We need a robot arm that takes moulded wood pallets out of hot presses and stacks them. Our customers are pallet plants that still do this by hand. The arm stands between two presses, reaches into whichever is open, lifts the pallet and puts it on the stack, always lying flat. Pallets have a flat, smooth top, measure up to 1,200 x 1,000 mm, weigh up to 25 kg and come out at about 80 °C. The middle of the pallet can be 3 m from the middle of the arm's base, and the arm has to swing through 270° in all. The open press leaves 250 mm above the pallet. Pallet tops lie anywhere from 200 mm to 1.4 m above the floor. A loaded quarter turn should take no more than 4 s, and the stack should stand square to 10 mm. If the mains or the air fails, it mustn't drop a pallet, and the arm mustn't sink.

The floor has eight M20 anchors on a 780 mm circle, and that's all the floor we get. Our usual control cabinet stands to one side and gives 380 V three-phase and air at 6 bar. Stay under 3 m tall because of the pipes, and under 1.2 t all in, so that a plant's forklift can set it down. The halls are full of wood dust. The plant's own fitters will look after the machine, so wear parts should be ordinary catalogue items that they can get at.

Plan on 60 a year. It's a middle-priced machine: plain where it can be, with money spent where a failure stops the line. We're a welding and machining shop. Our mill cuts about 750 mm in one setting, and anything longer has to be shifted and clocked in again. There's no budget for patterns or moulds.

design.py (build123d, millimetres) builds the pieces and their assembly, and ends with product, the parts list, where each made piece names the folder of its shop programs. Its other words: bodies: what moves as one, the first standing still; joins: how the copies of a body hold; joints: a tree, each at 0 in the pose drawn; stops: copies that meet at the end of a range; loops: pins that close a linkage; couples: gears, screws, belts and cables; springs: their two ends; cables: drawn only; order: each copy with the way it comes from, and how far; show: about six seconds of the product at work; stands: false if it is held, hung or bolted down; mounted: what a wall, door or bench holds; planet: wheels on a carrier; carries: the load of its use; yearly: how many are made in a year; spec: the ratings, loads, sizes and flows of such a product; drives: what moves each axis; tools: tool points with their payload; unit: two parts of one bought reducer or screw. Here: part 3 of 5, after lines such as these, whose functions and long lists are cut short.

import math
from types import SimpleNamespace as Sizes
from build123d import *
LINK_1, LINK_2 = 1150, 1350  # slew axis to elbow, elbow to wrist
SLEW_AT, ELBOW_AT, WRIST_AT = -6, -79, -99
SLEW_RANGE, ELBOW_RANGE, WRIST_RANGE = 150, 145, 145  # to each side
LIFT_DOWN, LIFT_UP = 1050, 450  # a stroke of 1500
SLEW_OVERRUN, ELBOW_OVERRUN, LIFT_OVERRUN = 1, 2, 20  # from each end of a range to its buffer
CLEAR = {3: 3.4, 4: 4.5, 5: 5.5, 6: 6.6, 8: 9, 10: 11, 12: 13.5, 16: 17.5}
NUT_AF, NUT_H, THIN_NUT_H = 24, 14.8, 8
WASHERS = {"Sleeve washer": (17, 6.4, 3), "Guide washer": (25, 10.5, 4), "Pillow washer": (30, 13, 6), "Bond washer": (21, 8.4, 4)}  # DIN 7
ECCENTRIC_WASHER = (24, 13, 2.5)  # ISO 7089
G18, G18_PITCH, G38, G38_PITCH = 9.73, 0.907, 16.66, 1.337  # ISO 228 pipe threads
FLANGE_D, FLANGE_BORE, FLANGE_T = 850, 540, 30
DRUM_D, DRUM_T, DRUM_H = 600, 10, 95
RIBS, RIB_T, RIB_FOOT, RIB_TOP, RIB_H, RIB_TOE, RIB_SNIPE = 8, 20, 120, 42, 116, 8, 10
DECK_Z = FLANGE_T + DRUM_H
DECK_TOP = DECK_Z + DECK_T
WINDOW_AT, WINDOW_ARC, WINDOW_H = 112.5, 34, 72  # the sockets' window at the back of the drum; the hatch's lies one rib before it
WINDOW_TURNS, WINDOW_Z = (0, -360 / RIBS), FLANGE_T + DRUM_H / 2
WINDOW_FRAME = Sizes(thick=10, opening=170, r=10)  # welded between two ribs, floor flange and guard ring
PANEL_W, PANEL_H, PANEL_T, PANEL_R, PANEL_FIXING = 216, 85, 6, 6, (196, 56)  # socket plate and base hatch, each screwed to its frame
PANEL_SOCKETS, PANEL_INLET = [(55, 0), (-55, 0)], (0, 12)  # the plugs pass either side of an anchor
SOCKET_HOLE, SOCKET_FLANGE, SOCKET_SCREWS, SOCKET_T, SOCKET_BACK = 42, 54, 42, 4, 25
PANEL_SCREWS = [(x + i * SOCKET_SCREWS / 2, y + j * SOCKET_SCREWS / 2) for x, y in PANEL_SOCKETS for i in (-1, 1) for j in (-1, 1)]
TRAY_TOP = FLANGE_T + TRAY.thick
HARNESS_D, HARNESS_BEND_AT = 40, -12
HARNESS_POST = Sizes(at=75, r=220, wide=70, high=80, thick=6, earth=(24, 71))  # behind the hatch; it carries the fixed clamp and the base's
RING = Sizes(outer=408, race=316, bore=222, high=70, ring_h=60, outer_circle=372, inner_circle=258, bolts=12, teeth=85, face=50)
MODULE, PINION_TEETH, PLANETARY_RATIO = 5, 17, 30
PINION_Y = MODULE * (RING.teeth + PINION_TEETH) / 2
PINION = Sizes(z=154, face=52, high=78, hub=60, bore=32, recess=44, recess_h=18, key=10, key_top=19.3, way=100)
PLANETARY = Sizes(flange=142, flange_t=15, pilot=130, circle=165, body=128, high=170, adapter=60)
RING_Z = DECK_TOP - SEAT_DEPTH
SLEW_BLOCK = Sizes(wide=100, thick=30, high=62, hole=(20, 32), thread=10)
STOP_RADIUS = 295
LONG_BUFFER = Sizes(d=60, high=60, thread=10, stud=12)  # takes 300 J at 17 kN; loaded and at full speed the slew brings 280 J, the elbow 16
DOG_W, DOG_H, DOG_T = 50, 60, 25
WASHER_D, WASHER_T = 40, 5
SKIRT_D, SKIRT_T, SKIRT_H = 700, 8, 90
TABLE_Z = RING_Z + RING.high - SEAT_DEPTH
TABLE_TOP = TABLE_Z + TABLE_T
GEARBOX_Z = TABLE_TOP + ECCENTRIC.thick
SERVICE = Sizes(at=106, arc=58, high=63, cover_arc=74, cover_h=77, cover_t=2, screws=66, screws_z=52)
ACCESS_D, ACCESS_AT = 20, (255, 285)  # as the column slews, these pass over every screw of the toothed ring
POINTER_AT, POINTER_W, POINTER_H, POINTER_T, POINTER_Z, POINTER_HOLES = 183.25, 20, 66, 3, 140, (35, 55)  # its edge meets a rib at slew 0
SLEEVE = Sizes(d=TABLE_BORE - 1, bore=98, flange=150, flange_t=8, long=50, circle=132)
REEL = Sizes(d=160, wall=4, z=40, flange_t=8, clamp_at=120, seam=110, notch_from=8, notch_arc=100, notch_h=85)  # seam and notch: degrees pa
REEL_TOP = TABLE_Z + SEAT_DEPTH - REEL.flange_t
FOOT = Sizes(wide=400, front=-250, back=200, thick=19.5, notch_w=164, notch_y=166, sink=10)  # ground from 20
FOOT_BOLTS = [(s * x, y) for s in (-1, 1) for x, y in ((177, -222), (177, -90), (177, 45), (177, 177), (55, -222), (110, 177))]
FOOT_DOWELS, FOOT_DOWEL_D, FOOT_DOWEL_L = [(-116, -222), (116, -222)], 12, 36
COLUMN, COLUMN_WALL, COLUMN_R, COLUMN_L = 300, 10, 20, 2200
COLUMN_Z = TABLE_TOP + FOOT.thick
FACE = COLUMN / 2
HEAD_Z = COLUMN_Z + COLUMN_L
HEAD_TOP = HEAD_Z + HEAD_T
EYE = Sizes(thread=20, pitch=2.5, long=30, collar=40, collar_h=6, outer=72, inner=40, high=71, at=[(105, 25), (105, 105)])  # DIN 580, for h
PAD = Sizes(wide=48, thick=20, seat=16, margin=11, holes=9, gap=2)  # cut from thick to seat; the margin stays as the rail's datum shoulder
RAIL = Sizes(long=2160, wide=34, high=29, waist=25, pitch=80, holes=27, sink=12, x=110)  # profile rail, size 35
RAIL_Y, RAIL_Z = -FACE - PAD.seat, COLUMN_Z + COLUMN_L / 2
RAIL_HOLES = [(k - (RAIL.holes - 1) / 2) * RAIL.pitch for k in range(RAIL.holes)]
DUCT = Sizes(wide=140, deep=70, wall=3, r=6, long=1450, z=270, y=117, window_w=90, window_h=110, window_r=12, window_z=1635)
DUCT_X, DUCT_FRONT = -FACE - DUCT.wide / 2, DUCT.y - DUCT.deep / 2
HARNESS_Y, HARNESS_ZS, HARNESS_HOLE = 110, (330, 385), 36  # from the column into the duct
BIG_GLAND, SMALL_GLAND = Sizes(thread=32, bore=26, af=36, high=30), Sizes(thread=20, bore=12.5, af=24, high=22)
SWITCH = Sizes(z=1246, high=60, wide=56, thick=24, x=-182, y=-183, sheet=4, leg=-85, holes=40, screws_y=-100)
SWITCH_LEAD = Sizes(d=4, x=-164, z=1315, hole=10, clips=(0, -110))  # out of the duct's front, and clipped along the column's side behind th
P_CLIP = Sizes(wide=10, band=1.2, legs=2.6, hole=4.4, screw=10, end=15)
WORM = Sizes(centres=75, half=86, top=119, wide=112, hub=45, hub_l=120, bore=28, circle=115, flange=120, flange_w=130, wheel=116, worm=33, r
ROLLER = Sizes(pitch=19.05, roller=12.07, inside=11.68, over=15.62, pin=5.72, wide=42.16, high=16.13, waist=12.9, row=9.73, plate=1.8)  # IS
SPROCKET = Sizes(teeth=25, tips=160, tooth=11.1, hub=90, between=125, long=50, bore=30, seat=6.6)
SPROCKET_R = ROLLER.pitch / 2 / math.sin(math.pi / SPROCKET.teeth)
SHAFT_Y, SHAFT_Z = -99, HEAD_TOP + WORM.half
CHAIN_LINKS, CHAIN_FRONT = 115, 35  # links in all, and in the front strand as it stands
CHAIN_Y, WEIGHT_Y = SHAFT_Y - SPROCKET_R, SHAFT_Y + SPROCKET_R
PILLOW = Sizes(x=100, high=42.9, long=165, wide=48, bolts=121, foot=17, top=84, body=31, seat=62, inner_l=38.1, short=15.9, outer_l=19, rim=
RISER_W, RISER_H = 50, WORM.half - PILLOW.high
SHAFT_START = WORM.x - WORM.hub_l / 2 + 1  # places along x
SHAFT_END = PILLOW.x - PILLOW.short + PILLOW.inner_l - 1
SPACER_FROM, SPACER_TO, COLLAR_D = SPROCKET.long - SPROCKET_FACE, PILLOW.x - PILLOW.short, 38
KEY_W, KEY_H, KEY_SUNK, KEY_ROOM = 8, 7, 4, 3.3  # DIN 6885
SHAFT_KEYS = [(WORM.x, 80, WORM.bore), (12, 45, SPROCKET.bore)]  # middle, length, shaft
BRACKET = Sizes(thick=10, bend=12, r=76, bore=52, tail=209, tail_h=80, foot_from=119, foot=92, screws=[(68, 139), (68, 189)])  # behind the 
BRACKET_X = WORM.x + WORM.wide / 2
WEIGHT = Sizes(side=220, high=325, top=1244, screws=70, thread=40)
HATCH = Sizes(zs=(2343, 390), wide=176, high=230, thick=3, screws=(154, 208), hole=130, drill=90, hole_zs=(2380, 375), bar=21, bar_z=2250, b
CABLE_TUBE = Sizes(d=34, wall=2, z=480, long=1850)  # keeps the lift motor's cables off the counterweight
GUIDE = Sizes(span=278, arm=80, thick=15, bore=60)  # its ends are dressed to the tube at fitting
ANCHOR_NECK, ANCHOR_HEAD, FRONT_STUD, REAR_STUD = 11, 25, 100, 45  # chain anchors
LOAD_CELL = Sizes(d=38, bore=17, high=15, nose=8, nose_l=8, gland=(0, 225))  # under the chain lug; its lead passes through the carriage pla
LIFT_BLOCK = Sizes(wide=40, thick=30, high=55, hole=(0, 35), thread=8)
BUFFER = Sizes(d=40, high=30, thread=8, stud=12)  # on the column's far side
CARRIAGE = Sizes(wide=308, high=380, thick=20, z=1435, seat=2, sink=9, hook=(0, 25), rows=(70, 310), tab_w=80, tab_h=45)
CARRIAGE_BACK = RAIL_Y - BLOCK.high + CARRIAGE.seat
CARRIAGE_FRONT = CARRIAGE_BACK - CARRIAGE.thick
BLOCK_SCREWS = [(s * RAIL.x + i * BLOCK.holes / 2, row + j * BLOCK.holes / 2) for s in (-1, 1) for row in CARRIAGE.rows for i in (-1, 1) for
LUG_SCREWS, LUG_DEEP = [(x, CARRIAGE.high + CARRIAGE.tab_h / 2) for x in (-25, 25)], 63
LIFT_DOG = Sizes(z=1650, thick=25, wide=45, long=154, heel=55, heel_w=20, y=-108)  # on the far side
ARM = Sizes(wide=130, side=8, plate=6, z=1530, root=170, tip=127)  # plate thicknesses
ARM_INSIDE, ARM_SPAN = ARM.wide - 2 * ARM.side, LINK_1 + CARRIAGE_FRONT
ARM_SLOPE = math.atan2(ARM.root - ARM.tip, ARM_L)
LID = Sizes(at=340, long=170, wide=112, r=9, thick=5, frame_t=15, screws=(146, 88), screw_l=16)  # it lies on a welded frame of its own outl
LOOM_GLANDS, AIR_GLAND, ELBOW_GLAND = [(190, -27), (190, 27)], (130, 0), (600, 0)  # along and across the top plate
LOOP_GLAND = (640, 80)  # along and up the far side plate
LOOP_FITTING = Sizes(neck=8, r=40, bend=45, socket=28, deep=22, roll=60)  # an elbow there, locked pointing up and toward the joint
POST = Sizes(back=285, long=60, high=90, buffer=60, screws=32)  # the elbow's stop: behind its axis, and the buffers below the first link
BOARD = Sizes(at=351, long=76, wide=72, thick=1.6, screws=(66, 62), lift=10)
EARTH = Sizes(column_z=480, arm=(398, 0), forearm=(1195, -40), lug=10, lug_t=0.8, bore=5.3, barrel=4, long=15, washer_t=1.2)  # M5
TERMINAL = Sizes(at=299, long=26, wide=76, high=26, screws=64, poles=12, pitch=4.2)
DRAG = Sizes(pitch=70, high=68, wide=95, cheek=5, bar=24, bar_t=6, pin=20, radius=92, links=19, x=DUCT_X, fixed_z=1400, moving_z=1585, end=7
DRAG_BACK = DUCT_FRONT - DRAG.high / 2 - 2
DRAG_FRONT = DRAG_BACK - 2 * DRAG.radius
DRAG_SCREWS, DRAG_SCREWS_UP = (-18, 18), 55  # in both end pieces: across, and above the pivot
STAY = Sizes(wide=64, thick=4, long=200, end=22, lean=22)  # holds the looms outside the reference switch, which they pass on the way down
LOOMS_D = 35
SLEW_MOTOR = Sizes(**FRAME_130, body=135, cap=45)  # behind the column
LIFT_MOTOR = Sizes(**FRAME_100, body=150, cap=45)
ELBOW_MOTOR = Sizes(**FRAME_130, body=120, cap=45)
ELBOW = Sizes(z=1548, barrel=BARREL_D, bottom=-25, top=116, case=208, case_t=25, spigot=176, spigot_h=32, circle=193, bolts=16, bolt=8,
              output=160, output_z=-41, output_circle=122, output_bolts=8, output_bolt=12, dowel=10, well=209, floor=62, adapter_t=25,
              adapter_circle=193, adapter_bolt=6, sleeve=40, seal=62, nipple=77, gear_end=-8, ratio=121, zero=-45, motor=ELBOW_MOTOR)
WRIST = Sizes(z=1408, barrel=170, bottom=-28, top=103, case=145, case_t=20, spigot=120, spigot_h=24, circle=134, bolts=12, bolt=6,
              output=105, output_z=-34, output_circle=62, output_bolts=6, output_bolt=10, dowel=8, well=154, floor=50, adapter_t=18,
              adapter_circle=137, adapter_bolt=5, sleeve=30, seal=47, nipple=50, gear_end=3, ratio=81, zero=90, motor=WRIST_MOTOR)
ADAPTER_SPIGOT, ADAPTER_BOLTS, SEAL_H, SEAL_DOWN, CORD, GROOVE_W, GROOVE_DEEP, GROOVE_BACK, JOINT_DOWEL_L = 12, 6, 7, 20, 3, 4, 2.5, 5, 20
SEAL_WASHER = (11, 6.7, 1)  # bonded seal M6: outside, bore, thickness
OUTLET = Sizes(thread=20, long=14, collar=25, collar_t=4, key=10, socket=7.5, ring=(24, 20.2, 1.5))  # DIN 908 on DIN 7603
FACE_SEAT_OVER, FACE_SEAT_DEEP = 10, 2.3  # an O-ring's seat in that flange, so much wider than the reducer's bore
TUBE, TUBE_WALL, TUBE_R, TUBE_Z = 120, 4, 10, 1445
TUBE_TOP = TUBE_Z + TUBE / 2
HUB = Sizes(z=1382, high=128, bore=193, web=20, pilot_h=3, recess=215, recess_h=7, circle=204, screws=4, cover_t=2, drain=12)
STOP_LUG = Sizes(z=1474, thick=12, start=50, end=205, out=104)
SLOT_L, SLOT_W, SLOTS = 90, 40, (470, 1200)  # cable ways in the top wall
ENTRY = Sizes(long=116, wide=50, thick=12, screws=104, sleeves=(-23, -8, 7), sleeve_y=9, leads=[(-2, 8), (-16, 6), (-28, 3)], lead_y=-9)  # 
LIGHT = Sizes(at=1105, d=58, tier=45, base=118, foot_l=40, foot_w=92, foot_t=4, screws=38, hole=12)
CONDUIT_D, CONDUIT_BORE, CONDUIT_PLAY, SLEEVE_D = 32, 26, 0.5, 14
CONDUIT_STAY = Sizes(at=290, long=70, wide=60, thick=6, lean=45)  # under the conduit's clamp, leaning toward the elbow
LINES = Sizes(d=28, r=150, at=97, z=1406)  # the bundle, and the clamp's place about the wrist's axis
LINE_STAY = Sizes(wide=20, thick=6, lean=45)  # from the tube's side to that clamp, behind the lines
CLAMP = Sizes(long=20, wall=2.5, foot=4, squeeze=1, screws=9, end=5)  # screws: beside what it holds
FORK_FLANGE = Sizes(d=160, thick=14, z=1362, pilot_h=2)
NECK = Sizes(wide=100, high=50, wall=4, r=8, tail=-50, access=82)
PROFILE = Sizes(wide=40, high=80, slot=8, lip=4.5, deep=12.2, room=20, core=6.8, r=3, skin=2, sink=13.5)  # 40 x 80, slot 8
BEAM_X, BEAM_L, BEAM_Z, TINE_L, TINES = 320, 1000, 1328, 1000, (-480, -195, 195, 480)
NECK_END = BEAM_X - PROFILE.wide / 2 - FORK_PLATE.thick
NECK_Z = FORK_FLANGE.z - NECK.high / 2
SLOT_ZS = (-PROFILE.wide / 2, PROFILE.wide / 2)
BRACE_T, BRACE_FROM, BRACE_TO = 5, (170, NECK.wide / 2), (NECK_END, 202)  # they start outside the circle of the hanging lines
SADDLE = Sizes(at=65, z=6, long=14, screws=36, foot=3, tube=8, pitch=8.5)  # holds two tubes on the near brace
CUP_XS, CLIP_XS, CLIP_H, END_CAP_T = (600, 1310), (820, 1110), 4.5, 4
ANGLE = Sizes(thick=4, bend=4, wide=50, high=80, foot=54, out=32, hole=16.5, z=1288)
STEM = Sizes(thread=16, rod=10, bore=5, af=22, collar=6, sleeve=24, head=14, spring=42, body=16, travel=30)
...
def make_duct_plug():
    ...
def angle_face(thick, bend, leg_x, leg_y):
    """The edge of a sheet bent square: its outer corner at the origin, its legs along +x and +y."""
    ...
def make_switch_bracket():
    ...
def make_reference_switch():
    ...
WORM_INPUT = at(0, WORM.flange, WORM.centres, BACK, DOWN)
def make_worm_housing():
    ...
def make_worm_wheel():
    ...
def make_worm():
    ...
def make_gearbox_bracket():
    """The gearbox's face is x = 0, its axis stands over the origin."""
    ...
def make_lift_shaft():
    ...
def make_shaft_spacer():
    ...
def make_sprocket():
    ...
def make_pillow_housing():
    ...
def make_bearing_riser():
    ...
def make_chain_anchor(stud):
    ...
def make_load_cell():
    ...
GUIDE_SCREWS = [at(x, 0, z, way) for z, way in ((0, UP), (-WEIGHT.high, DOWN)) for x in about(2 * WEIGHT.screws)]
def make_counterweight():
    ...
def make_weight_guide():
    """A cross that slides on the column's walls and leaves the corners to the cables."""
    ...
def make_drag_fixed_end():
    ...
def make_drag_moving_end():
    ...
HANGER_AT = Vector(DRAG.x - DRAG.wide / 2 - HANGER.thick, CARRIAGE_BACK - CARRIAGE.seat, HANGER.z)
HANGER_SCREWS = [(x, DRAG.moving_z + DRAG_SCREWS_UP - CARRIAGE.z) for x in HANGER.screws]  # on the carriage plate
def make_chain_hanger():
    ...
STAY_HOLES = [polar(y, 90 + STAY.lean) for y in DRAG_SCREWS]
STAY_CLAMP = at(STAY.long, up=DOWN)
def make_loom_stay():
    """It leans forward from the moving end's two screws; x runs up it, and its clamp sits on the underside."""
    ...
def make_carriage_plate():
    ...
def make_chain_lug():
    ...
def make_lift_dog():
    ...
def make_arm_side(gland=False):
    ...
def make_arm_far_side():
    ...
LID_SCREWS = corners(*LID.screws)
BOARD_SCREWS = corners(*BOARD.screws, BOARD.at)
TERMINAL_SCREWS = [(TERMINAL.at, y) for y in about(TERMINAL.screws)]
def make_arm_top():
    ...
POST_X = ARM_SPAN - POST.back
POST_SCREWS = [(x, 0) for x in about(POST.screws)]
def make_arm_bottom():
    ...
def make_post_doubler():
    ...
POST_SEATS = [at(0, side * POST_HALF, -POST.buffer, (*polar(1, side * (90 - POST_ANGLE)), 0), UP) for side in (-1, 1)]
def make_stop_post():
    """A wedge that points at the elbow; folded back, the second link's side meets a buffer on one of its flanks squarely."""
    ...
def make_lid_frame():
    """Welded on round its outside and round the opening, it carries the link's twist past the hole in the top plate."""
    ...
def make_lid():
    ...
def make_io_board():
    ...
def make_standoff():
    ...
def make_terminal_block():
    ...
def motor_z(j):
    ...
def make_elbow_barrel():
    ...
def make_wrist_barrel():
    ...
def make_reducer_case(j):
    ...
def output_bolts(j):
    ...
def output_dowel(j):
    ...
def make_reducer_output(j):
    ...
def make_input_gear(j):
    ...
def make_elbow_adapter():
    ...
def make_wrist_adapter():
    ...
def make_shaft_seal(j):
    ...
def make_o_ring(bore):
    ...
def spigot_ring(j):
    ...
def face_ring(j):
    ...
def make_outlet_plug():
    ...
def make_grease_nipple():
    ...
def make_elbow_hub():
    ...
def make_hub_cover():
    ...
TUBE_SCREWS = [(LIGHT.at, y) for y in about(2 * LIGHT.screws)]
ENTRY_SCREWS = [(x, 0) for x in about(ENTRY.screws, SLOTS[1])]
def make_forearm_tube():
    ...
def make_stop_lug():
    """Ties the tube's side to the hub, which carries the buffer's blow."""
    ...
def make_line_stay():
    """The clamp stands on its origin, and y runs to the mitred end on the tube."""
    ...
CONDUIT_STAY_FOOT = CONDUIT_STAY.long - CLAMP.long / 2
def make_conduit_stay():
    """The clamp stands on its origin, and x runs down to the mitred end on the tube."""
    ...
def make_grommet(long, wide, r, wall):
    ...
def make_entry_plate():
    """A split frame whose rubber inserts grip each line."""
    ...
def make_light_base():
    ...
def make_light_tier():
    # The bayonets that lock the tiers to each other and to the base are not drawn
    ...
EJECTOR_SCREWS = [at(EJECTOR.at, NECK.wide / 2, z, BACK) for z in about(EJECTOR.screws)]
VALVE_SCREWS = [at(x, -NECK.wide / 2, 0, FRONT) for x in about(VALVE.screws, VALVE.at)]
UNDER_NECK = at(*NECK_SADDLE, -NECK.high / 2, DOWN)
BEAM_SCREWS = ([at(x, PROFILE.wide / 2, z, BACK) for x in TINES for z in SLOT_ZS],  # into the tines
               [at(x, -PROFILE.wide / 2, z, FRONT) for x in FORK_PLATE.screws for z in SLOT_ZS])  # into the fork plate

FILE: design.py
def make_tube_clip():
    half, lip = PROFILE.slot / 2, PROFILE.lip
    leg = [(9, 2), (9, 0), (half, 0), (half, -lip), (half + 0.5, -lip), (half - 0.8, -lip - 3), (half - 1.2, -lip - 3), (half - 1.2, -0.5)]
    with BuildPart() as clip:
        with BuildSketch(Plane.YZ):  # two legs catch behind the slot's lips
            outline(*leg, *[(-y, z) for y, z in reversed(leg)])
        extrude(amount=7, both=True)
        boss(9.8, 14, [at(-7, 0, CLIP_H, RIGHT)])
        holes(8, 14, [at(7, 0, CLIP_H, RIGHT)])
    return clip.part


def make_cup_bracket():
    """Its back, y = 0, lies on the tine."""
    a = ANGLE
    with BuildPart() as bracket:
        extrude(Plane.YZ * angle_face(a.thick, a.bend, a.foot, a.high), amount=a.wide / 2, both=True)
        holes(a.hole, a.thick, [at(0, a.out, a.thick)])
        holes(CLEAR[6], a.thick, [at(0, 0, BEAM_Z + z - a.z, FRONT) for z in SLOT_ZS])
    return bracket.part


STEM_FOOT = -STEM.collar - STEM.spring - STEM.body  # heights on a stem count from the underside of its bracket
STEM_TOP = STEM.sleeve + STEM.head
FITTING_UP, FITTING_OUT = 16, 20


def make_stem_sleeve():
    with BuildPart() as sleeve:
        hexagon(STEM.af, -STEM.collar, STEM.collar)
        boss(STEM.thread, STEM.sleeve)
        holes(STEM.rod + 0.1, STEM.sleeve + STEM.collar, [at(z=STEM.sleeve)])
    return sleeve.part


def make_stem_plunger():
    with BuildPart() as plunger:
        hexagon(STEM.af, STEM_FOOT, STEM.body)
        boss(STEM.rod, STEM_TOP - STEM_FOOT, [at(z=STEM_FOOT)])
        with BuildSketch(Plane.XY.offset(STEM.sleeve)):
            Circle(STEM_HEAD_D / 2)
            Rectangle(2 * STEM_HEAD_D, STEM_HEAD_AF, mode=Mode.INTERSECT)
        extrude(amount=STEM.head)
        holes(STEM.bore, STEM_TOP - STEM_FOOT, [at(z=STEM_TOP)])
        holes(G18, 9, [at(z=STEM_TOP)])
        holes(G38, 12, [at(z=STEM_FOOT, up=DOWN)])
    return plunger.part


def make_cup_plate():
    with BuildPart() as plate:
        turned([(8, -CUP.plate_t), (CUP.plate, -CUP.plate_t), (CUP.plate, 0, 1), (G38, 0), (G38, 9, 0.8), (8, 9)])
    return plate.part


def make_cup():
    top = -CUP.plate_t
    skin = [(CUP.d - 4, top), (CUP.d, top - 3), (CUP.d - 2, top - 7), (CUP.waist, top - 17), (CUP.d, top - CUP.high + 3), (CUP.d, top - CUP.high)]
    with BuildPart() as cup:
        turned([(30, top), *skin, *[(d - 2 * CUP.wall - 2, z) for d, z in skin[:0:-1]], (30, top - CUP.wall)])
    return cup.part


def make_push_in(tee):
    """An elbow or a tee for 8 mm tube on a G1/8 stud."""
    ways = (LEFT, RIGHT) if tee else (LEFT,)
    with BuildPart() as fitting:
        turned([(0, -6.5), (G18, -6.5, 0.5), (G18, 0), (12, 0), (12, FITTING_UP + 8, 2), (0, FITTING_UP + 8)])
        hexagon(13, 0, 6)
        boss(14, FITTING_OUT, [at(z=FITTING_UP, up=way) for way in ways])
        mouths = [at(way[0] * FITTING_OUT, 0, FITTING_UP, way) for way in ways]
        holes(8, 12, mouths)
        holes(4, FITTING_OUT, mouths)
        holes(STEM.bore, FITTING_UP + 9.5, [at(z=-6.5, up=DOWN)])
    return fitting.part


def make_ejector():
    """Two vacuum circuits in one block, each with valve, nozzle, non-return valve, filter and switch. Its back is y = 0."""
    e = EJECTOR
    with BuildPart() as ejector:
        block(about(e.long), (0, e.thick), about(e.high))
        chamfer(ejector.edges().filter_by(Axis.Z), 2)
        boss(13, 16, [at(e.long / 2, y, z, RIGHT) for z, y in e.ports])
        holes(8, 10, [at(e.long / 2 + 16, y, z, RIGHT) for z, y in e.ports])
        boss(SLEEVE_D, 6, [at(x, e.thick / 2, -e.high / 2, DOWN) for x in e.inlets])  # fittings that take each sleeve's pull
        services = [at(x, 6, -e.high / 2, DOWN) for x in e.services]  # the blow-off valve's lead, its air, and its outlet to both circuits
        boss(9, 5, services)
        holes(6, 4, within(Location(), services, 5))
        holes(9, 4, [at(-e.long / 2, e.thick / 2, z, LEFT) for z in about(e.screws)])  # silenced exhausts
        fixings = [at(0, e.thick, z, BACK) for z in about(e.screws)]
        holes(CLEAR[4], e.thick, fixings)
        holes(8, e.sink, fixings)
    return ejector.part


def make_valve_body():
    with BuildPart() as valve:
        Box(VALVE.foot, 32, VALVE.foot_t, align=STANDING)
        Box(VALVE.body, 32, VALVE.long, align=STANDING)
        boss(12, 12, [at(0, -16, z, FRONT) for z in VALVE.ports])
        holes(6, 8, [at(0, -28, z, FRONT) for z in VALVE.ports])
        holes(CLEAR[4], VALVE.foot_t, [at(x, 0, VALVE.foot_t) for x in about(VALVE.screws)])
    return valve.part


def make_valve_coil():
    with BuildPart() as coil:
        with BuildSketch():
            RectangleRounded(VALVE.body + 4, 36, 4)
        extrude(amount=VALVE.coil - 6)
        boss(14, VALVE.coil)
    return coil.part


# ================================================================ the two chains, link by link
def round_the_bend(first, radius, pitch, count):
    """Pins (across, along) of a chain that comes in on a straight, goes half round the origin and leaves; first is the straight before the first pin's bend."""
    def point(run):
        turn = min(max(run / radius, 0), math.pi)
        return radius * math.cos(turn), radius * math.sin(turn) - abs(run - radius * turn)
    runs = [-first]
    for _ in range(count):
        run = runs[-1] + pitch
        for _ in range(8):  # a link is a chord
            run += pitch - math.dist(point(runs[-1]), point(run))
        runs.append(run)
    return [point(run) for run in runs]


def lift_chain_pins(lift=0):
    return [(SHAFT_Y - a, SHAFT_Z + b) for a, b in round_the_bend(CHAIN_FRONT * ROLLER.pitch - lift, SPROCKET_R, ROLLER.pitch, CHAIN_LINKS)]


def drag_chain_pins(lift=0):
    sag = 400 - lift / 2
    for _ in range(8):  # the loop sinks until its last pin meets the carriage's
        pins = [(DRAG_BACK - DRAG.radius + a, DRAG.fixed_z - sag - b) for a, b in round_the_bend(sag, DRAG.radius, DRAG.pitch, DRAG.links)]
        sag += (pins[-1][1] - DRAG.moving_z - lift) / 2
    return pins


def headings(pins):
    """Each link's turn about x, from hanging straight down."""
    return [math.degrees(math.atan2(b[0] - a[0], a[1] - b[1])) for a, b in zip(pins, pins[1:])]


def bends(pins):
    """The angle at each link's first pin."""
    turns = headings(pins)
    return [(b - a + 180) % 360 - 180 for a, b in zip(turns[:1] + turns, turns)]


def link_places(x, pins):
    return [Pos(x, y, z) * Rot(turn, 0, 0) for (y, z), turn in zip(pins, headings(pins))]


# ================================================================ where everything stands
BASE = Rot(0, 0, -SLEW_AT)
WINDOWS = [BASE * Rot(0, 0, WINDOW_AT + turn) * at(DRUM_D / 2, 0, WINDOW_Z, RIGHT) for turn in WINDOW_TURNS]
PANEL, BASE_HATCH = within(Location(), WINDOWS, WINDOW_FRAME.thick)
ON_TRAY = BASE * Rot(0, 0, HARNESS_POST.at) * at(HARNESS_POST.r - HARNESS_POST.thick, 0, TRAY_TOP, RIGHT)
ON_REEL = Pos(0, 0, REEL.z) * Rot(0, 0, REEL.clamp_at + REEL.seam)
ON_DRUM = BASE * Pos(0, 0, FLANGE_T) * Rot(0, 0, WINDOW_AT - 180)
SLEW_STOP = BASE * Rot(0, 0, 270) * Pos(STOP_RADIUS - SLEW_BLOCK.hole[0], 0, DECK_TOP)
LIFT_STOPS = [at(FACE, LIFT_DOG.y, LIFT_DOG.z + face + way * (stroke + LIFT_OVERRUN + BUFFER.high + LIFT_BLOCK.thick / 2), RIGHT)
              for face, way, stroke in ((0, -1, LIFT_DOWN), (LIFT_DOG.thick, 1, LIFT_UP))]

ON_SKIRT = Pos(0, 0, TABLE_TOP - SKIRT_H) * Rot(0, 0, POINTER_AT - 180)
SLEW_GEARBOX = Pos(0, PINION_Y, GEARBOX_Z)
PINION_TURN = Rot(0, 0, 270 + 180 / PINION_TEETH + (90 + SLEW_AT) * RING.teeth / PINION_TEETH)  # in mesh
SLEW_SERVO = SLEW_GEARBOX * Pos(0, 0, PLANETARY.high) * Rot(0, 0, 45)
LIFT_GEARBOX = Pos(WORM.x, SHAFT_Y, SHAFT_Z)
LIFT_SERVO = LIFT_GEARBOX * WORM_INPUT
SHAFT = at(0, SHAFT_Y, SHAFT_Z, RIGHT)
RAILS = [at(-RAIL.x, RAIL_Y, RAIL_Z, FRONT, UP), at(RAIL.x, RAIL_Y, RAIL_Z, FRONT, DOWN)]
PADS = [rail * Pos(k * PAD_PITCH, -PAD_RAIL_Y, -PAD.seat) for rail in RAILS for k in (-1, 0, 1)]
POINTER = Rot(0, 0, POINTER_AT) * at(SKIRT_D / 2, 0, POINTER_Z, RIGHT)
REFERENCE = at(SWITCH.x, SWITCH.y, SWITCH.z, FRONT)
PLATE = at(0, CARRIAGE_BACK, CARRIAGE.z, FRONT)
ARM_FLOOR = at(0, CARRIAGE_FRONT, ARM.z, UP, FRONT)  # x runs out along the first link
ARM_ROOF = ARM_FLOOR * Pos(0, 0, ARM.root) * Rot(0, math.degrees(ARM_SLOPE), 0)
ON_LID = ARM_ROOF * Pos(LID.at, 0, 0)
BASE_EARTH, ARM_EARTH = ON_TRAY * POST_EARTH, ARM_FLOOR * at(*EARTH.arm, ARM.plate, UP, BACK)
ON_POST = ARM_FLOOR * Pos(POST_X, 0, 0)
LOOP = ARM_FLOOR * at(LOOP_GLAND[0], ARM.wide / 2, LOOP_GLAND[1], BACK)
LOOP_START = LOOP * Rot(0, 0, -LOOP_FITTING.roll)
LOOP_MOUTH = LOOP_START * FITTING_MOUTH * Rot(0, 0, LOOP_FITTING.roll)
UNDER_LUG = at(0, CHAIN_Y, CARRIAGE.z + CARRIAGE.high, DOWN)
CELL_GLAND = PLATE * at(*LOAD_CELL.gland, up=DOWN)
ON_STAY = at(HANGER_AT.X, DRAG_FRONT, DRAG.moving_z + DRAG_SCREWS_UP, LEFT, UP) * Rot(0, 0, -STAY.lean)
LOOM_CLAMP = ON_STAY * STAY_CLAMP
IN_CORNER = Pos(COLUMN_WALL + CABLE_TUBE.d / 2 - FACE, FACE - COLUMN_WALL - CABLE_TUBE.d / 2, CABLE_TUBE.z)
IN_ELBOW = Pos(0, -LINK_1, ELBOW.z) * Rot(0, 0, 90)
FOREARM = Pos(0, -LINK_1, 0) * Rot(0, 0, ELBOW_AT - 90)  # x runs out along the second link
IN_WRIST = FOREARM * Pos(LINK_2, 0, WRIST.z) * Rot(0, 0, 180)
FOREARM_EARTH = FOREARM * at(*EARTH.forearm, TUBE_TOP, UP, LEFT)
CONDUIT_CLAMP = FOREARM * Pos(CONDUIT_STAY.at, 0, TUBE_TOP) * Rot(0, CONDUIT_STAY.lean, 0) * Pos(-CONDUIT_STAY_FOOT, 0, 0)
AT_WRIST = FOREARM * Pos(LINK_2, 0, 0)
LINE_CLAMP = AT_WRIST * at(*polar(LINES.r, LINES.at), LINES.z, (*polar(1, 90 + LINE_STAY.lean), 0), DOWN) * Pos(0, 0, -LINES.d / 2)
FORK = AT_WRIST * Rot(0, 0, WRIST_AT)
ELBOW_SERVO, WRIST_SERVO = IN_ELBOW * Pos(0, 0, motor_z(ELBOW)), IN_WRIST * Pos(0, 0, motor_z(WRIST))
BEAM = FORK * at(BEAM_X, 0, BEAM_Z, UP, BACK)
BRACE_TURN = math.degrees(math.atan2(BRACE_TO[1] - BRACE_FROM[1], BRACE_TO[0] - BRACE_FROM[0]))
BRACES = [FORK * Pos(BRACE_FROM[0], s * BRACE_FROM[1], BEAM_Z) * Rot(0, 0, s * BRACE_TURN) * at(0, max(s, 0) * BRACE_T, 0, FRONT) for s in (-1, 1)]
SADDLES = [BRACES[1] * at(SADDLE.at, SADDLE.z, up=DOWN), FORK * Pos(0, 0, NECK_Z) * UNDER_NECK]
ON_EJECTOR = FORK * Pos(EJECTOR.at, NECK.wide / 2, NECK_Z)
ON_VALVE = FORK * at(VALVE.at, -NECK.wide / 2, NECK_Z, FRONT)
CUP_BRACKETS = [FORK * Pos(x, y + PROFILE.wide / 2, ANGLE.z) for y in TINES for x in CUP_XS]
STEMS = [place * Pos(0, ANGLE.out, 0) for place in CUP_BRACKETS]
CHAIN_PLACES, DRAG_PLACES = link_places(0, lift_chain_pins()), link_places(DRAG.x, drag_chain_pins())
LIFT_PLUGS = [at(*(LIFT_SERVO * seat).position, DOWN, (-1, -0.3, 0)) for seat in motor_sockets(LIFT_MOTOR)]


def with_washers(name, places):
    return {f"{name} washer": places, f"{name} screw": within(Location(), places, WASHERS[f"{name} washer"][2])}


def clamped(name, place, d):
    return {f"{name} clamp": [place], "Clamp screw": within(place, on(clamp_screws(d), CLAMP.foot))}


def earthed(place):
    return {"Earth lug": [place], "Earth washer": [place * Pos(0, 0, EARTH.lug_t)], "Earth screw": [place * Pos(0, 0, EARTH.lug_t + EARTH.washer_t)]}


def motor_screws(place, m):
    return within(place, on(bolt_circle(m.circle, 4), m.flange_t))


def joint_fixed(name, j, frame):
    """What the inner link carries of an elbow or wrist drive."""
    servo = frame * Pos(0, 0, motor_z(j))
    return {f"{name} barrel": [frame],
            f"{name} reducer case": [frame],
            f"{name} case screw": within(frame, on(bolt_circle(j.circle, j.bolts), -j.case_t, DOWN)),
            f"{name} adapter": [frame * Pos(0, 0, j.floor)],
            f"{name} O-ring": [frame * Pos(0, 0, z) for z in (j.floor - ADAPTER_SPIGOT / 2, j.spigot_h - GROOVE_BACK)],
            f"{name} seal": [servo * Pos(0, 0, -SEAL_DOWN)],
            "Grease nipple": [servo * Pos(0, j.nipple, 0)],
            f"{name} adapter screw": within(servo, on(bolt_circle(j.adapter_circle, ADAPTER_BOLTS), 0)),
            f"{name} motor": [servo],
            f"{name} motor screw": motor_screws(servo, j.motor),
            f"Plug M{j.motor.plug}": within(servo, motor_sockets(j.motor))}


def joint_rotor(name, j, frame):
    return {f"{name} rotor": [frame * Pos(0, 0, motor_z(j))], f"{name} input gear": [frame],
            "Seal washer": [frame * at(z=j.gear_end, up=DOWN)], f"{name} gear screw": [frame * at(z=j.gear_end - SEAL_WASHER[2], up=DOWN)]}


def joint_output(name, j, frame, web):
    """What the outer link carries of it."""
    face = j.z + j.output_z
    return {f"{name} reducer output": [frame * Pos(0, 0, j.z)],
            f"{name} face O-ring": [frame * Pos(0, 0, face - FACE_SEAT_DEEP + CORD / 2)],
            "Outlet ring": [frame * at(z=face - web, up=DOWN)],
            "Outlet plug": [frame * at(z=face - web - OUTLET.ring[2], up=DOWN)],
            f"{name} dowel": within(frame, on(output_dowel(j), face - JOINT_DOWEL_L / 2)),
            f"{name} output screw": within(frame, on(output_bolts(j), face - web, DOWN))}


LAYOUT = {
    "base": {
        "Floor flange": [BASE],
        "Cable tray": [BASE * Pos(0, 0, FLANGE_T)],
        "Harness post": [ON_TRAY],
        **clamped("Harness", ON_TRAY * FIXED_CLAMP, HARNESS_D),
        "Drum": [ON_DRUM],
        **with_washers("Bond", [ON_DRUM * BOND_SCREW]),
        "Rib": [BASE * Rot(0, 0, k * 360 / RIBS) * at(DRUM_D / 2, RIB_T / 2, FLANGE_T, FRONT) for k in range(RIBS)],
        "Deck": [BASE * Pos(0, 0, DECK_Z)],
        "Guard ring": [BASE * Pos(0, 0, FLANGE_T + RIB_H)],
        "Window frame": WINDOWS,
        "Socket plate": [PANEL],
        "Base hatch": [BASE_HATCH],
        "Panel screw": [panel * place for panel in (PANEL, BASE_HATCH) for place in on(PANEL_FIXINGS, PANEL_T)],
        **earthed(BASE_EARTH),
        "Power socket": within(PANEL, on(PANEL_SOCKETS[:1], PANEL_T)),
        "Signal socket": within(PANEL, on(PANEL_SOCKETS[1:], PANEL_T)),
        "Socket screw": within(PANEL, on(PANEL_SCREWS, PANEL_T + SOCKET_T)),
        "Air inlet": within(PANEL, on([PANEL_INLET], PANEL_T)),
        "Slew stop": [SLEW_STOP],
        "Long buffer": within(SLEW_STOP, buffer_seats(SLEW_BLOCK)),
        "Slewing ring gear": [BASE * Pos(0, 0, RING_Z)],
        "Ring screw": within(BASE, on(bolt_circle(RING.outer_circle, RING.bolts), RING_Z + RING.ring_h - 14)),
    },
    "column": {
        "Slewing ring inner": [Pos(0, 0, RING_Z)],
        "Turntable": [Pos(0, 0, TABLE_Z)],
        "Turntable screw": on(bolt_circle(RING.inner_circle, RING.bolts), TABLE_TOP),
        "Grease nipple": on(NIPPLE_SEATS, TABLE_TOP),
        "Skirt": [ON_SKIRT],
        "Skirt cover": [ON_SKIRT * Rot(0, 0, SERVICE.at + SERVICE.cover_arc / 2)],
        "Skirt screw": within(ON_SKIRT, SERVICE_SCREWS, SERVICE.cover_t),
        "Pointer": [POINTER],
        "Pointer screw": [POINTER * Pos(0, up, POINTER_T) for up in POINTER_HOLES],
        "Slew dog": [Rot(0, 0, 270 + s * (SLEW_RANGE + SLEW_OVERRUN)) * at(STOP_RADIUS, s * (SLEW_BLOCK.thick / 2 + LONG_BUFFER.high + DOG_T / 2) + DOG_T / 2, TABLE_Z, FRONT) for s in (-1, 1)],
        "Cable sleeve": [Pos(0, 0, TABLE_TOP)],
        **with_washers("Sleeve", on(bolt_circle(SLEEVE.circle, 4), TABLE_TOP + SLEEVE.flange_t)),
        "Harness reel": [ON_REEL],
        "Reel flange": [Pos(0, 0, REEL_TOP)],
        "Reel screw": on(REEL_SCREWS, REEL_TOP, DOWN),
        **clamped("Harness", ON_REEL * TURNING_CLAMP, HARNESS_D),
        "Gearbox eccentric": [Pos(0, PINION_Y, TABLE_TOP)],
        "Eccentric washer": on(ECCENTRIC_THREADS, GEARBOX_Z),
        "Eccentric screw": on(ECCENTRIC_THREADS, GEARBOX_Z + ECCENTRIC_WASHER[2]),
        "Planetary case": [SLEW_GEARBOX],
        "Planetary screw": within(SLEW_GEARBOX, on(GEARBOX_SCREWS, PLANETARY.flange_t)),
        "Slew motor": [SLEW_SERVO],
        "Slew motor screw": motor_screws(SLEW_SERVO, SLEW_MOTOR),
        "Plug M23": within(SLEW_SERVO, motor_sockets(SLEW_MOTOR)),
        "Foot plate": [Pos(0, 0, TABLE_TOP)],
        "Foot screw": on(FOOT_BOLTS, COLUMN_Z - FOOT.sink),
        "Foot dowel": on(FOOT_DOWELS, TABLE_TOP - FOOT_DOWEL_L / 2),
        "Access plug": on(ACCESS_HOLES, COLUMN_Z),
        "Column tube": [Pos(0, 0, COLUMN_Z)],
        "Head plate": [Pos(0, 0, HEAD_Z)],
        "Eye bolt": on(EYE.at, HEAD_TOP),
        "Cable tube": [IN_CORNER],
        "Tube bush": within(IN_CORNER, [at(up=DOWN), at(z=CABLE_TUBE.long)]),
        "Hatch": HATCHES,
        "Hatch screw": within(Location(), HATCH_SCREWS, HATCH.thick),
        "Loom bush": [place * at(z=-COLUMN_WALL, up=DOWN) for place in HARNESS_HOLES],
        "Lead bush": [LEAD_HOLE],
        "Lead clip": LEAD_CLIPS,
        "Clip screw": within(Location(), CLIP_SCREWS, P_CLIP.legs),
        **earthed(COLUMN_EARTH),
        "Rail pad": PADS,
        "Rail": RAILS,
        "Rail screw": [rail * Pos(x, 0, RAIL.high - RAIL.sink) for rail in RAILS for x in RAIL_HOLES],
        "Lift stop": LIFT_STOPS,
        "Buffer": [stop * seat for stop, seat in zip(LIFT_STOPS, buffer_seats(LIFT_BLOCK))],
        "Gland": COLUMN_GLANDS,
        "Duct": [IN_DUCT],
        "Duct plug": [IN_DUCT * Pos(0, 0, DUCT.long)],
        "Window grommet": [at(DRAG.x, DUCT_FRONT, DUCT.window_z, FRONT)],
        "Rivet nut": DUCT_SCREWS,
        "Drag fixed end": [Pos(DRAG.x, DRAG_BACK, DRAG.fixed_z)],
        "Fixed end screw": within(Location(), DUCT_SCREWS, DRAG.bar_t + 2),
        "Switch bracket": [at(-FACE, SWITCH.y, SWITCH.z, UP, BACK)],
        "Switch bracket screw": within(Location(), SWITCH_SCREWS, SWITCH.sheet),
        "Reference switch": [REFERENCE],
        "Switch screw": [REFERENCE * Pos(0, y, SWITCH.thick - 8) for y in about(SWITCH.holes)],
        "Worm housing": [LIFT_GEARBOX],
        "Gearbox bracket": [Pos(BRACKET_X, SHAFT_Y, HEAD_TOP)],
        "Worm housing screw": within(SHAFT, on(bolt_circle(WORM.circle, 4), BRACKET_X + BRACKET.thick)),
        "Bracket screw": on(BRACKET_SCREWS, HEAD_TOP + BRACKET.thick),
        "Lift motor": [LIFT_SERVO],
        "Lift motor screw": motor_screws(LIFT_SERVO, LIFT_MOTOR),
        "Angled plug": LIFT_PLUGS,
        "Bearing riser": [at(PILLOW.x, SHAFT_Y, HEAD_TOP, UP, BACK)],
        "Pillow housing": [at(PILLOW.x, SHAFT_Y, HEAD_TOP + RISER_H, UP, BACK)],
        **with_washers("Pillow", on(PILLOW_SCREWS, HEAD_TOP + RISER_H + PILLOW.foot)),
    },
    "pinion": {
        "Planetary output": [SLEW_GEARBOX * PINION_TURN],
        "Pinion": [Pos(0, PINION_Y, PINION.z) * PINION_TURN],
        "End washer": [at(0, PINION_Y, PINION.z + PINION.recess_h, DOWN)],
        "End screw": [at(0, PINION_Y, PINION.z + PINION.recess_h - WASHER_T, DOWN)],
    },
    "slew rotor": {"Slew rotor": [SLEW_SERVO], "Planetary input": [SLEW_SERVO * Pos(0, 0, -PLANETARY.high)]},
    "lift rotor": {"Lift rotor": [LIFT_SERVO], "Worm": [LIFT_SERVO]},
    "lift shaft": {
        "Lift shaft": [SHAFT],
        "Worm wheel": [SHAFT * Pos(0, 0, WORM.x)],
        **{name: [Pos(x, SHAFT_Y, SHAFT_Z + d / 2 - KEY_SUNK)] for name, (x, _, d) in zip(("Wheel key", "Sprocket key"), SHAFT_KEYS)},
        "Sprocket": [SHAFT],
        "Shaft spacer": [SHAFT * Pos(0, 0, SPACER_FROM)],
        "Pillow inner ring": [SHAFT * Pos(0, 0, SPACER_TO)],
        "End washer": [at(SHAFT_START - 1, SHAFT_Y, SHAFT_Z, LEFT), at(SHAFT_END + 1, SHAFT_Y, SHAFT_Z, RIGHT)],
        "End screw": [at(SHAFT_START - 1 - WASHER_T, SHAFT_Y, SHAFT_Z, LEFT), at(SHAFT_END + 1 + WASHER_T, SHAFT_Y, SHAFT_Z, RIGHT)],
    },
    "counterweight": {
        "Counterweight": [Pos(0, WEIGHT_Y, WEIGHT.top)],
        "Weight guide": [Pos(0, WEIGHT_Y, z) for z in (WEIGHT.top, WEIGHT.top - WEIGHT.high - GUIDE.thick)],
        **with_washers("Guide", within(Pos(0, WEIGHT_Y, WEIGHT.top), GUIDE_SCREWS, GUIDE.thick)),
        "Rear anchor": [Pos(0, *lift_chain_pins()[-1])],
        "Lock nut": [Pos(0, WEIGHT_Y, WEIGHT.top)],
    },
    "carriage": {
        "Carriage plate": [PLATE],
        "Guide block": [at(x, RAIL_Y, CARRIAGE.z + row, FRONT, UP) for x in about(2 * RAIL.x) for row in CARRIAGE.rows],
        "Block screw": within(PLATE, on(BLOCK_SCREWS, CARRIAGE.thick - CARRIAGE.sink)),
        "Chain lug": [Pos(0, CARRIAGE_BACK, CARRIAGE.z + LUG_SCREWS[0][1])],
        "Lug screw": within(PLATE, on(LUG_SCREWS, CARRIAGE.thick)),
        "Front anchor": [Pos(0, *lift_chain_pins()[0])],
        "Load cell": [UNDER_LUG],
        "Anchor nut": [UNDER_LUG * Pos(0, 0, LOAD_CELL.high)],
        "Lock nut": [UNDER_LUG * Pos(0, 0, LOAD_CELL.high + NUT_H)],  # the stud hangs free in the lug, so the cell carries the chain's pull and nothing else
        "Lift dog": [Pos(CARRIAGE.wide / 2, CARRIAGE_FRONT, LIFT_DOG.z)],
        "Chain hanger": [Pos(HANGER_AT)],
        "Hanger screw": within(PLATE, on(HANGER_SCREWS, CARRIAGE.thick - CARRIAGE.sink)),
        "Drag moving end": [Pos(DRAG.x, DRAG_FRONT, DRAG.moving_z)],
        "Loom stay": [ON_STAY],
        "Moving end screw": within(ON_STAY, on(STAY_HOLES, STAY.thick)),
        **clamped("Loom", LOOM_CLAMP, LOOMS_D),
        "Arm side": [ARM_FLOOR * at(0, -ARM_INSIDE / 2, 0, FRONT)],
        "Arm far side": [ARM_FLOOR * at(0, ARM.wide / 2, 0, FRONT)],
        "Arm bottom": [ARM_FLOOR],
        "Arm top": [ARM_ROOF],
        "Post doubler": [ON_POST * Pos(0, 0, ARM.plate)],
        "Stop post": [ON_POST],
        "Post screw": within(ON_POST, on(POST_SCREWS, -POST.high, DOWN)),
        "Long buffer": within(ON_POST, POST_SEATS),
        "Gland": within(ARM_ROOF, on([*LOOM_GLANDS, ELBOW_GLAND], 0)),
        "Conduit fitting": [LOOP_START],
        "Hose gland": [ARM_ROOF * at(*AIR_GLAND), CELL_GLAND],
        "Terminal block": [ARM_FLOOR * Pos(TERMINAL.at, 0, ARM.plate)],
        "Terminal screw": within(ARM_FLOOR, on(TERMINAL_SCREWS, ARM.plate + 4)),
        **earthed(ARM_EARTH),
        "Standoff": within(ARM_FLOOR, on(BOARD_SCREWS, ARM.plate)),
        "IO board": [ARM_FLOOR * Pos(BOARD.at, 0, ARM.plate + BOARD.lift)],
        "Board screw": within(ARM_FLOOR, on(BOARD_SCREWS, ARM.plate + BOARD.lift + BOARD.thick)),
        "Lid frame": [ON_LID],
        "Lid": [ON_LID * Pos(0, 0, LID.frame_t)],
        "Lid screw": within(ON_LID, on(LID_SCREWS, LID.frame_t + LID.thick)),
        **joint_fixed("Elbow", ELBOW, IN_ELBOW),
    },
    "elbow rotor": joint_rotor("Elbow", ELBOW, IN_ELBOW),
    "forearm": {
        **joint_output("Elbow", ELBOW, FOREARM, HUB.web),
        "Elbow hub": [FOREARM * Pos(0, 0, HUB.z)],
        "Hub cover": [FOREARM * at(z=HUB.z + HUB.recess_h, up=DOWN)],
        "Cover screw": within(FOREARM, on(bolt_circle(HUB.circle, HUB.screws), HUB.z + HUB.recess_h - HUB.cover_t, DOWN)),
        "Cover plug": [FOREARM * at(z=HUB.z + HUB.recess_h - HUB.cover_t, up=DOWN)],
        "Forearm tube": [FOREARM * Pos(0, 0, TUBE_Z)],
        "Stop lug": within(FOREARM, [at(z=STOP_LUG.z), at(z=STOP_LUG.z + STOP_LUG.thick, up=DOWN)]),
        "Grommet": [FOREARM * Pos(SLOTS[0], 0, TUBE_TOP)],
        "Entry plate": [FOREARM * Pos(SLOTS[1], 0, TUBE_TOP)],
        "Entry screw": within(FOREARM, on(ENTRY_SCREWS, TUBE_TOP + ENTRY.thick)),
        **earthed(FOREARM_EARTH),
        "Conduit stay": [CONDUIT_CLAMP],
        "Conduit clamp": [CONDUIT_CLAMP],
        "Line stay": [LINE_CLAMP],
        **clamped("Line", LINE_CLAMP, LINES.d),
        "Light base": [FOREARM * Pos(LIGHT.at, 0, TUBE_TOP)],
        **{f"{colour} tier": [FOREARM * Pos(LIGHT.at, 0, TUBE_TOP + LIGHT.base + k * LIGHT.tier)] for k, colour in enumerate(("Green", "Amber", "Red"))},
        "Tube screw": within(FOREARM, on(TUBE_SCREWS, TUBE_TOP + LIGHT.foot_t)) + within(CONDUIT_CLAMP, on(clamp_screws(CONDUIT_D), CLAMP.foot)),
        **joint_fixed("Wrist", WRIST, IN_WRIST),
    },
    "wrist rotor": joint_rotor("Wrist", WRIST, IN_WRIST),
    "fork": {
        **joint_output("Wrist", WRIST, FORK, FORK_FLANGE.thick - FORK_FLANGE.pilot_h),
        "Fork flange": [FORK * Pos(0, 0, FORK_FLANGE.z)],
        "Fork neck": [FORK * Pos(0, 0, NECK_Z)],
        "Fork plate": [FORK * at(NECK_END, 0, BEAM_Z, RIGHT)],
        "Fork brace": BRACES,
        "Tube saddle": SADDLES,
        "Saddle screw": [saddle * at(0, y, SADDLE.foot) for saddle in SADDLES for y in about(SADDLE.screws)],
        "Cross beam": [BEAM],
        "Tine": [FORK * Pos(BEAM_X + PROFILE.wide / 2, y, BEAM_Z) for y in TINES],
        "Tine screw": within(BEAM, BEAM_SCREWS[0], -PROFILE.sink),
        "Beam screw": within(BEAM, BEAM_SCREWS[1], -PROFILE.sink),
        "End cap": within(BEAM, [at(-BEAM_L / 2, up=LEFT), at(BEAM_L / 2, up=RIGHT)]) + [FORK * at(BEAM_X + PROFILE.wide / 2 + TINE_L, y, BEAM_Z, RIGHT) for y in TINES],
        "Tube clip": [FORK * Pos(x, y, BEAM_Z + PROFILE.high / 2) for y in TINES for x in CLIP_XS],
        "Cup bracket": CUP_BRACKETS,
        "Slot nut": [place * at(0, -PROFILE.lip, BEAM_Z + z - ANGLE.z, BACK) for place in CUP_BRACKETS for z in SLOT_ZS],
        "Cup bracket screw": [place * at(0, ANGLE.thick, BEAM_Z + z - ANGLE.z, BACK) for place in CUP_BRACKETS for z in SLOT_ZS],
        "Stem sleeve": STEMS,
        "Stem nut": within(Location(), STEMS, ANGLE.thick),
        "Stem spring": within(Location(), STEMS, -STEM.collar - STEM.spring),
        "Ejector": [ON_EJECTOR],
        "Ejector screw": within(FORK * Pos(0, 0, NECK_Z), EJECTOR_SCREWS, EJECTOR.thick - EJECTOR.sink),
        "Valve body": [ON_VALVE],
        "Valve coil": [ON_VALVE * Pos(0, 0, VALVE.long)],
        "Valve screw": within(FORK * Pos(0, 0, NECK_Z), VALVE_SCREWS, VALVE.foot_t),
    },
    **{f"cup {k + 1}": {"Stem plunger": [stem], "Cup plate": [stem * Pos(0, 0, STEM_FOOT)], "Cup": [stem * Pos(0, 0, STEM_FOOT)],
                        "Tube elbow" if k % 2 else "Tube tee": [stem * Pos(0, 0, STEM_TOP) * Rot(0, 0, -90 * (k % 2))]} for k, stem in enumerate(STEMS)},
    **{f"drag {k + 1}": {"Drag link": [place]} for k, place in enumerate(DRAG_PLACES)},
    **{f"chain {k + 1}": {"Inner link" if k % 2 else "Outer link": [place]} for k, place in enumerate(CHAIN_PLACES)},
}

COPIES = []  # (name, piece, body, place), numbered as they are listed
for body, held in LAYOUT.items():
    for piece, places in held.items():
        before = sum(copy[1] == piece for copy in COPIES)
        COPIES += [(f"{piece}-{before + k + 1}", piece, body, place) for k, place in enumerate(places)]

SCREWS = {  # ISO 4762: size and length
    "Socket screw": (4, 12), "Ring screw": (12, 65), "Turntable screw": (12, 45), "Pointer screw": (6, 10), "Sleeve screw": (6, 20), "Planetary screw": (10, 30),
    "Slew motor screw": (8, 25), "Foot screw": (16, 30), "Rail screw": (8, 30), "Fixed end screw": (5, 20), "Switch bracket screw": (6, 12), "Switch screw": (4, 20),
    "Worm housing screw": (8, 20), "Bracket screw": (10, 25), "Lift motor screw": (6, 20), "Pillow screw": (12, 80), "End screw": (10, 25), "Guide screw": (10, 35),
    "Block screw": (8, 20), "Lug screw": (12, 40), "Hanger screw": (6, 16), "Moving end screw": (6, 20), "Terminal screw": (4, 10), "Board screw": (3, 6),
    "Elbow case screw": (8, 40), "Elbow adapter screw": (6, 35), "Elbow motor screw": (8, 25), "Elbow gear screw": (6, 50), "Elbow output screw": (12, 40),
    "Wrist case screw": (6, 30), "Wrist adapter screw": (5, 30), "Wrist motor screw": (5, 20), "Wrist gear screw": (6, 40), "Wrist output screw": (10, 30),
    "Cover screw": (5, 10), "Tube screw": (4, 8), "Tine screw": (8, 50), "Beam screw": (8, 35), "Cup bracket screw": (6, 14), "Ejector screw": (4, 40), "Valve screw": (4, 10),
    "Hatch screw": (5, 12), "Earth screw": (5, 8), "Panel screw": (6, 16), "Reel screw": (6, 20), "Clamp screw": (4, 8), "Clip screw": (4, 10), "Bond screw": (8, 16), "Skirt screw": (8, 10),
    "Eccentric screw": (12, 40), "Post screw": (16, 120), "Entry screw": (4, 16), "Saddle screw": (6, 8),
}


def placed(piece, shape=None):
    """Every copy of a piece; a screw's shape follows from its name."""
    shape = make_screw(*SCREWS[piece]) if shape is None else shape
    return [place * shape for _, kind, _, place in COPIES if kind == piece]


if __name__ == "__main__":
    assembly = Compound(children=[
        *placed("Floor flange", make_floor_flange()),  # Floor flange

        *placed("Cable tray", make_cable_tray()),  # Cable tray
        *placed("Harness post", make_harness_post()),  # Harness post
        *placed("Harness clamp", make_clamp(HARNESS_D)),  # Harness clamp
        *placed("Clamp screw"),  # Clamp screw
        *placed("Drum", make_drum()),  # Drum
        *placed("Bond washer", make_ring(*WASHERS["Bond washer"])),  # Bond washer
        *placed("Bond screw"),  # Bond screw
        *placed("Rib", make_rib()),  # Rib
        *placed("Deck", make_deck()),  # Deck
        *placed("Guard ring", make_guard_ring()),  # Guard ring
        *placed("Window frame", make_window_frame()),  # Window frame
        *placed("Socket plate", make_socket_plate()),  # Socket plate
        *placed("Base hatch", make_base_hatch()),  # Base hatch
        *placed("Panel screw"),  # Panel screw
        *placed("Earth lug", make_earth_lug()),  # Earth lug
        *placed("Earth washer", make_ring(EARTH.lug, EARTH.bore, EARTH.washer_t)),  # Earth washer
        *placed("Earth screw"),  # Earth screw
        *placed("Power socket", make_panel_socket()),  # Power socket
        *placed("Signal socket", make_panel_socket()),  # Signal socket
        *placed("Socket screw"),  # Socket screw
        *placed("Air inlet", make_gland(SMALL_GLAND)),  # Air inlet
        *placed("Slew stop", make_slew_stop()),  # Slew stop
        *placed("Long buffer", make_buffer(LONG_BUFFER)),  # Long buffer
        *placed("Slewing ring gear", make_slewing_ring_gear()),  # Slewing ring gear
        *placed("Ring screw"),  # Ring screw
        *placed("Slewing ring inner", make_slewing_ring_inner()),  # Slewing ring inner
        *placed("Turntable", make_turntable()),  # Turntable
        *placed("Turntable screw"),  # Turntable screw
        *placed("Skirt", make_skirt()),  # Skirt
        *placed("Skirt cover", make_skirt_cover()),  # Skirt cover
        *placed("Skirt screw"),  # Skirt screw
        *placed("Pointer", make_pointer()),  # Pointer
        *placed("Pointer screw"),  # Pointer screw
        *placed("Slew dog", make_slew_dog()),  # Slew dog
        *placed("Cable sleeve", make_cable_sleeve()),  # Cable sleeve
        *placed("Sleeve washer", make_ring(*WASHERS["Sleeve washer"])),  # Sleeve washer
        *placed("Sleeve screw"),  # Sleeve screw
        *placed("Harness reel", make_harness_reel()),  # Harness reel
        *placed("Reel flange", make_reel_flange()),  # Reel flange
        *placed("Reel screw"),  # Reel screw
        *placed("Gearbox eccentric", make_gearbox_eccentric()),  # Gearbox eccentric
        *placed("Eccentric washer", make_ring(*ECCENTRIC_WASHER)),  # Eccentric washer
        *placed("Eccentric screw"),  # Eccentric screw
        *placed("Planetary case", make_planetary_case()),  # Planetary case
        *placed("Planetary screw"),  # Planetary screw
        *placed("Slew motor", make_motor_case(SLEW_MOTOR)),  # Slew motor
        *placed("Slew motor screw"),  # Slew motor screw
        *placed("Plug M23", make_plug(23)),  # Plug M23
        *placed("Foot plate", make_foot_plate()),  # Foot plate
        *placed("Foot screw"),  # Foot screw
        *placed("Foot dowel", make_dowel(FOOT_DOWEL_D, FOOT_DOWEL_L)),  # Foot dowel
        *placed("Access plug", make_blanking_plug(ACCESS_D, 1.5, 10)),  # Access plug
        *placed("Column tube", make_column_tube()),  # Column tube
        *placed("Head plate", make_head_plate()),  # Head plate
        *placed("Eye bolt", make_eye_bolt()),  # Eye bolt
        *placed("Cable tube", make_cable_tube()),  # Cable tube
        *placed("Tube bush", make_tube_bush()),  # Tube bush
        *placed("Hatch", make_hatch()),  # Hatch
        *placed("Hatch screw"),  # Hatch screw
        *placed("Loom bush", make_bush(HARNESS_HOLE, COLUMN_WALL + DUCT.wall)),  # Loom bush
        *placed("Lead bush", make_bush(SWITCH_LEAD.hole, DUCT.wall)),  # Lead bush
        *placed("Lead clip", make_p_clip(SWITCH_LEAD.d)),  # Lead clip
        *placed("Clip screw"),  # Clip screw
        *placed("Rail pad", make_rail_pad()),  # Rail pad
        *placed("Rail", make_rail()),  # Rail
        *placed("Rail screw"),  # Rail screw
        *placed("Lift stop", make_lift_stop()),  # Lift stop
        *placed("Buffer", make_buffer(BUFFER)),  # Buffer
        *placed("Gland", make_gland(BIG_GLAND)),  # Gland
        *placed("Duct", make_duct()),  # Duct
        *placed("Duct plug", make_duct_plug()),  # Duct plug
        *placed("Window grommet", make_grommet(DUCT.window_w, DUCT.window_h, DUCT.window_r, DUCT.wall)),  # Window grommet
        *placed("Rivet nut", make_rivet_nut()),  # Rivet nut
        *placed("Drag fixed end", make_drag_fixed_end()),  # Drag fixed end
        *placed("Fixed end screw"),  # Fixed end screw
        *placed("Switch bracket", make_switch_bracket()),  # Switch bracket
        *placed("Switch bracket screw"),  # Switch bracket screw
        *placed("Reference switch", make_reference_switch()),  # Reference switch
        *placed("Switch screw"),  # Switch screw
        *placed("Worm housing", make_worm_housing()),  # Worm housing
        *placed("Gearbox bracket", make_gearbox_bracket()),  # Gearbox bracket
        *placed("Worm housing screw"),  # Worm housing screw
        *placed("Bracket screw"),  # Bracket screw
        *placed("Lift motor", make_motor_case(LIFT_MOTOR)),  # Lift motor
        *placed("Lift motor screw"),  # Lift motor screw
        *placed("Angled plug", make_plug(23, angled=True)),  # Angled plug
        *placed("Bearing riser", make_bearing_riser()),  # Bearing riser
        *placed("Pillow housing", make_pillow_housing()),  # Pillow housing
        *placed("Pillow washer", make_ring(*WASHERS["Pillow washer"])),  # Pillow washer
        *placed("Pillow screw"),  # Pillow screw
        *placed("Planetary output", make_planetary_output()),  # Planetary output
        *placed("Pinion", make_pinion()),  # Pinion
        *placed("End washer", make_end_washer()),  # End washer
        *placed("End screw"),  # End screw
        *placed("Slew rotor", make_motor_rotor(SLEW_MOTOR)),  # Slew rotor
        *placed("Planetary input", make_planetary_input()),  # Planetary input
        *placed("Lift rotor", make_motor_rotor(LIFT_MOTOR)),  # Lift rotor
        *placed("Worm", make_worm()),  # Worm
        *placed("Lift shaft", make_lift_shaft()),  # Lift shaft
        *placed("Worm wheel", make_worm_wheel()),  # Worm wheel
        *placed("Wheel key", make_key(SHAFT_KEYS[0][1])),  # Wheel key
        *placed("Sprocket key", make_key(SHAFT_KEYS[1][1])),  # Sprocket key
        *placed("Sprocket", make_sprocket()),  # Sprocket
        *placed("Shaft spacer", make_shaft_spacer()),  # Shaft spacer
        *placed("Pillow inner ring", make_ring(PILLOW.rim, SPROCKET.bore, PILLOW.inner_l)),  # Pillow inner ring
        *placed("Counterweight", make_counterweight()),  # Counterweight
        *placed("Weight guide", make_weight_guide()),  # Weight guide
        *placed("Guide washer", make_ring(*WASHERS["Guide washer"])),  # Guide washer
        *placed("Guide screw"),  # Guide screw
        *placed("Rear anchor", make_chain_anchor(REAR_STUD)),  # Rear anchor
        *placed("Lock nut", make_nut(THIN_NUT_H)),  # Lock nut
        *placed("Carriage plate", make_carriage_plate()),  # Carriage plate
        *placed("Guide block", make_guide_block()),  # Guide block
        *placed("Block screw"),  # Block screw
        *placed("Chain lug", make_chain_lug()),  # Chain lug
        *placed("Lug screw"),  # Lug screw
        *placed("Front anchor", make_chain_anchor(FRONT_STUD)),  # Front anchor
        *placed("Load cell", make_load_cell()),  # Load cell
        *placed("Anchor nut", make_nut(NUT_H)),  # Anchor nut
        *placed("Lift dog", make_lift_dog()),  # Lift dog
        *placed("Chain hanger", make_chain_hanger()),  # Chain hanger
        *placed("Hanger screw"),  # Hanger screw
        *placed("Drag moving end", make_drag_moving_end()),  # Drag moving end
        *placed("Loom stay", make_loom_stay()),  # Loom stay
        *placed("Loom clamp", make_clamp(LOOMS_D)),  # Loom clamp
        *placed("Moving end screw"),  # Moving end screw
        *placed("Arm side", make_arm_side()),  # Arm side
        *placed("Arm far side", make_arm_far_side()),  # Arm far side
        *placed("Arm bottom", make_arm_bottom()),  # Arm bottom
        *placed("Arm top", make_arm_top()),  # Arm top
        *placed("Post doubler", make_post_doubler()),  # Post doubler
        *placed("Stop post", make_stop_post()),  # Stop post
        *placed("Post screw"),  # Post screw
        *placed("Conduit fitting", make_conduit_fitting()),  # Conduit fitting
        *placed("Hose gland", make_gland(SMALL_GLAND)),  # Hose gland
        *placed("Terminal block", make_terminal_block()),  # Terminal block
        *placed("Terminal screw"),  # Terminal screw
        *placed("Standoff", make_standoff()),  # Standoff
        *placed("IO board", make_io_board()),  # IO board
        *placed("Board screw"),  # Board screw
        *placed("Lid frame", make_lid_frame()),  # Lid frame
        *placed("Lid", make_lid()),  # Lid
        *placed("Lid screw", make_sunk_screw(5, LID.screw_l)),  # Lid screw
        *placed("Elbow barrel", make_elbow_barrel()),  # Elbow barrel
        *placed("Elbow reducer case", make_reducer_case(ELBOW)),  # Elbow reducer case
        *placed("Elbow case screw"),  # Elbow case screw
        *placed("Elbow adapter", make_elbow_adapter()),  # Elbow adapter
        *placed("Elbow O-ring", make_o_ring(spigot_ring(ELBOW))),  # Elbow O-ring
        *placed("Elbow seal", make_shaft_seal(ELBOW)),  # Elbow seal
        *placed("Grease nipple", make_grease_nipple()),  # Grease nipple
        *placed("Seal washer", make_ring(*SEAL_WASHER)),  # Seal washer
        *placed("Elbow adapter screw"),  # Elbow adapter screw
        *placed("Elbow motor", make_motor_case(ELBOW_MOTOR)),  # Elbow motor
        *placed("Elbow motor screw"),  # Elbow motor screw
        *placed("Elbow rotor", make_motor_rotor(ELBOW_MOTOR)),  # Elbow rotor
        *placed("Elbow input gear", make_input_gear(ELBOW)),  # Elbow input gear
        *placed("Elbow gear screw"),  # Elbow gear screw
        *placed("Elbow reducer output", make_reducer_output(ELBOW)),  # Elbow reducer output
        *placed("Elbow face O-ring", make_o_ring(face_ring(ELBOW))),  # Elbow face O-ring
        *placed("Outlet ring", make_ring(*OUTLET.ring)),  # Outlet ring
        *placed("Outlet plug", make_outlet_plug()),  # Outlet plug
        *placed("Elbow dowel", make_dowel(ELBOW.dowel, JOINT_DOWEL_L)),  # Elbow dowel
        *placed("Elbow output screw"),  # Elbow output screw
        *placed("Elbow hub", make_elbow_hub()),  # Elbow hub
        *placed("Hub cover", make_hub_cover()),  # Hub cover
        *placed("Cover screw"),  # Cover screw
        *placed("Cover plug", make_blanking_plug(HUB.drain, 1.5, 6)),  # Cover plug
        *placed("Forearm tube", make_forearm_tube()),  # Forearm tube
        *placed("Stop lug", make_stop_lug()),  # Stop lug
        *placed("Grommet", make_grommet(SLOT_L, SLOT_W, SLOT_W / 2, TUBE_WALL)),  # Grommet
        *placed("Entry plate", make_entry_plate()),  # Entry plate
        *placed("Entry screw"),  # Entry screw
        *placed("Conduit stay", make_conduit_stay()),  # Conduit stay
        *placed("Conduit clamp", make_clamp(CONDUIT_D)),  # Conduit clamp
        *placed("Line stay", make_line_stay()),  # Line stay
        *placed("Line clamp", make_clamp(LINES.d)),  # Line clamp
        *placed("Light base", make_light_base()),  # Light base
        *placed("Green tier", make_light_tier()),  # Green tier
        *placed("Amber tier", make_light_tier()),  # Amber tier
        *placed("Red tier", make_light_tier()),  # Red tier
        *placed("Tube screw"),  # Tube screw
        *placed("Wrist barrel", make_wrist_barrel()),  # Wrist barrel
        *placed("Wrist reducer case", make_reducer_case(WRIST)),  # Wrist reducer case
        *placed("Wrist case screw"),  # Wrist case screw
        *placed("Wrist adapter", make_wrist_adapter()),  # Wrist adapter
        *placed("Wrist O-ring", make_o_ring(spigot_ring(WRIST))),  # Wrist O-ring
        *placed("Wrist seal", make_shaft_seal(WRIST)),  # Wrist seal
        *placed("Wrist adapter screw"),  # Wrist adapter screw
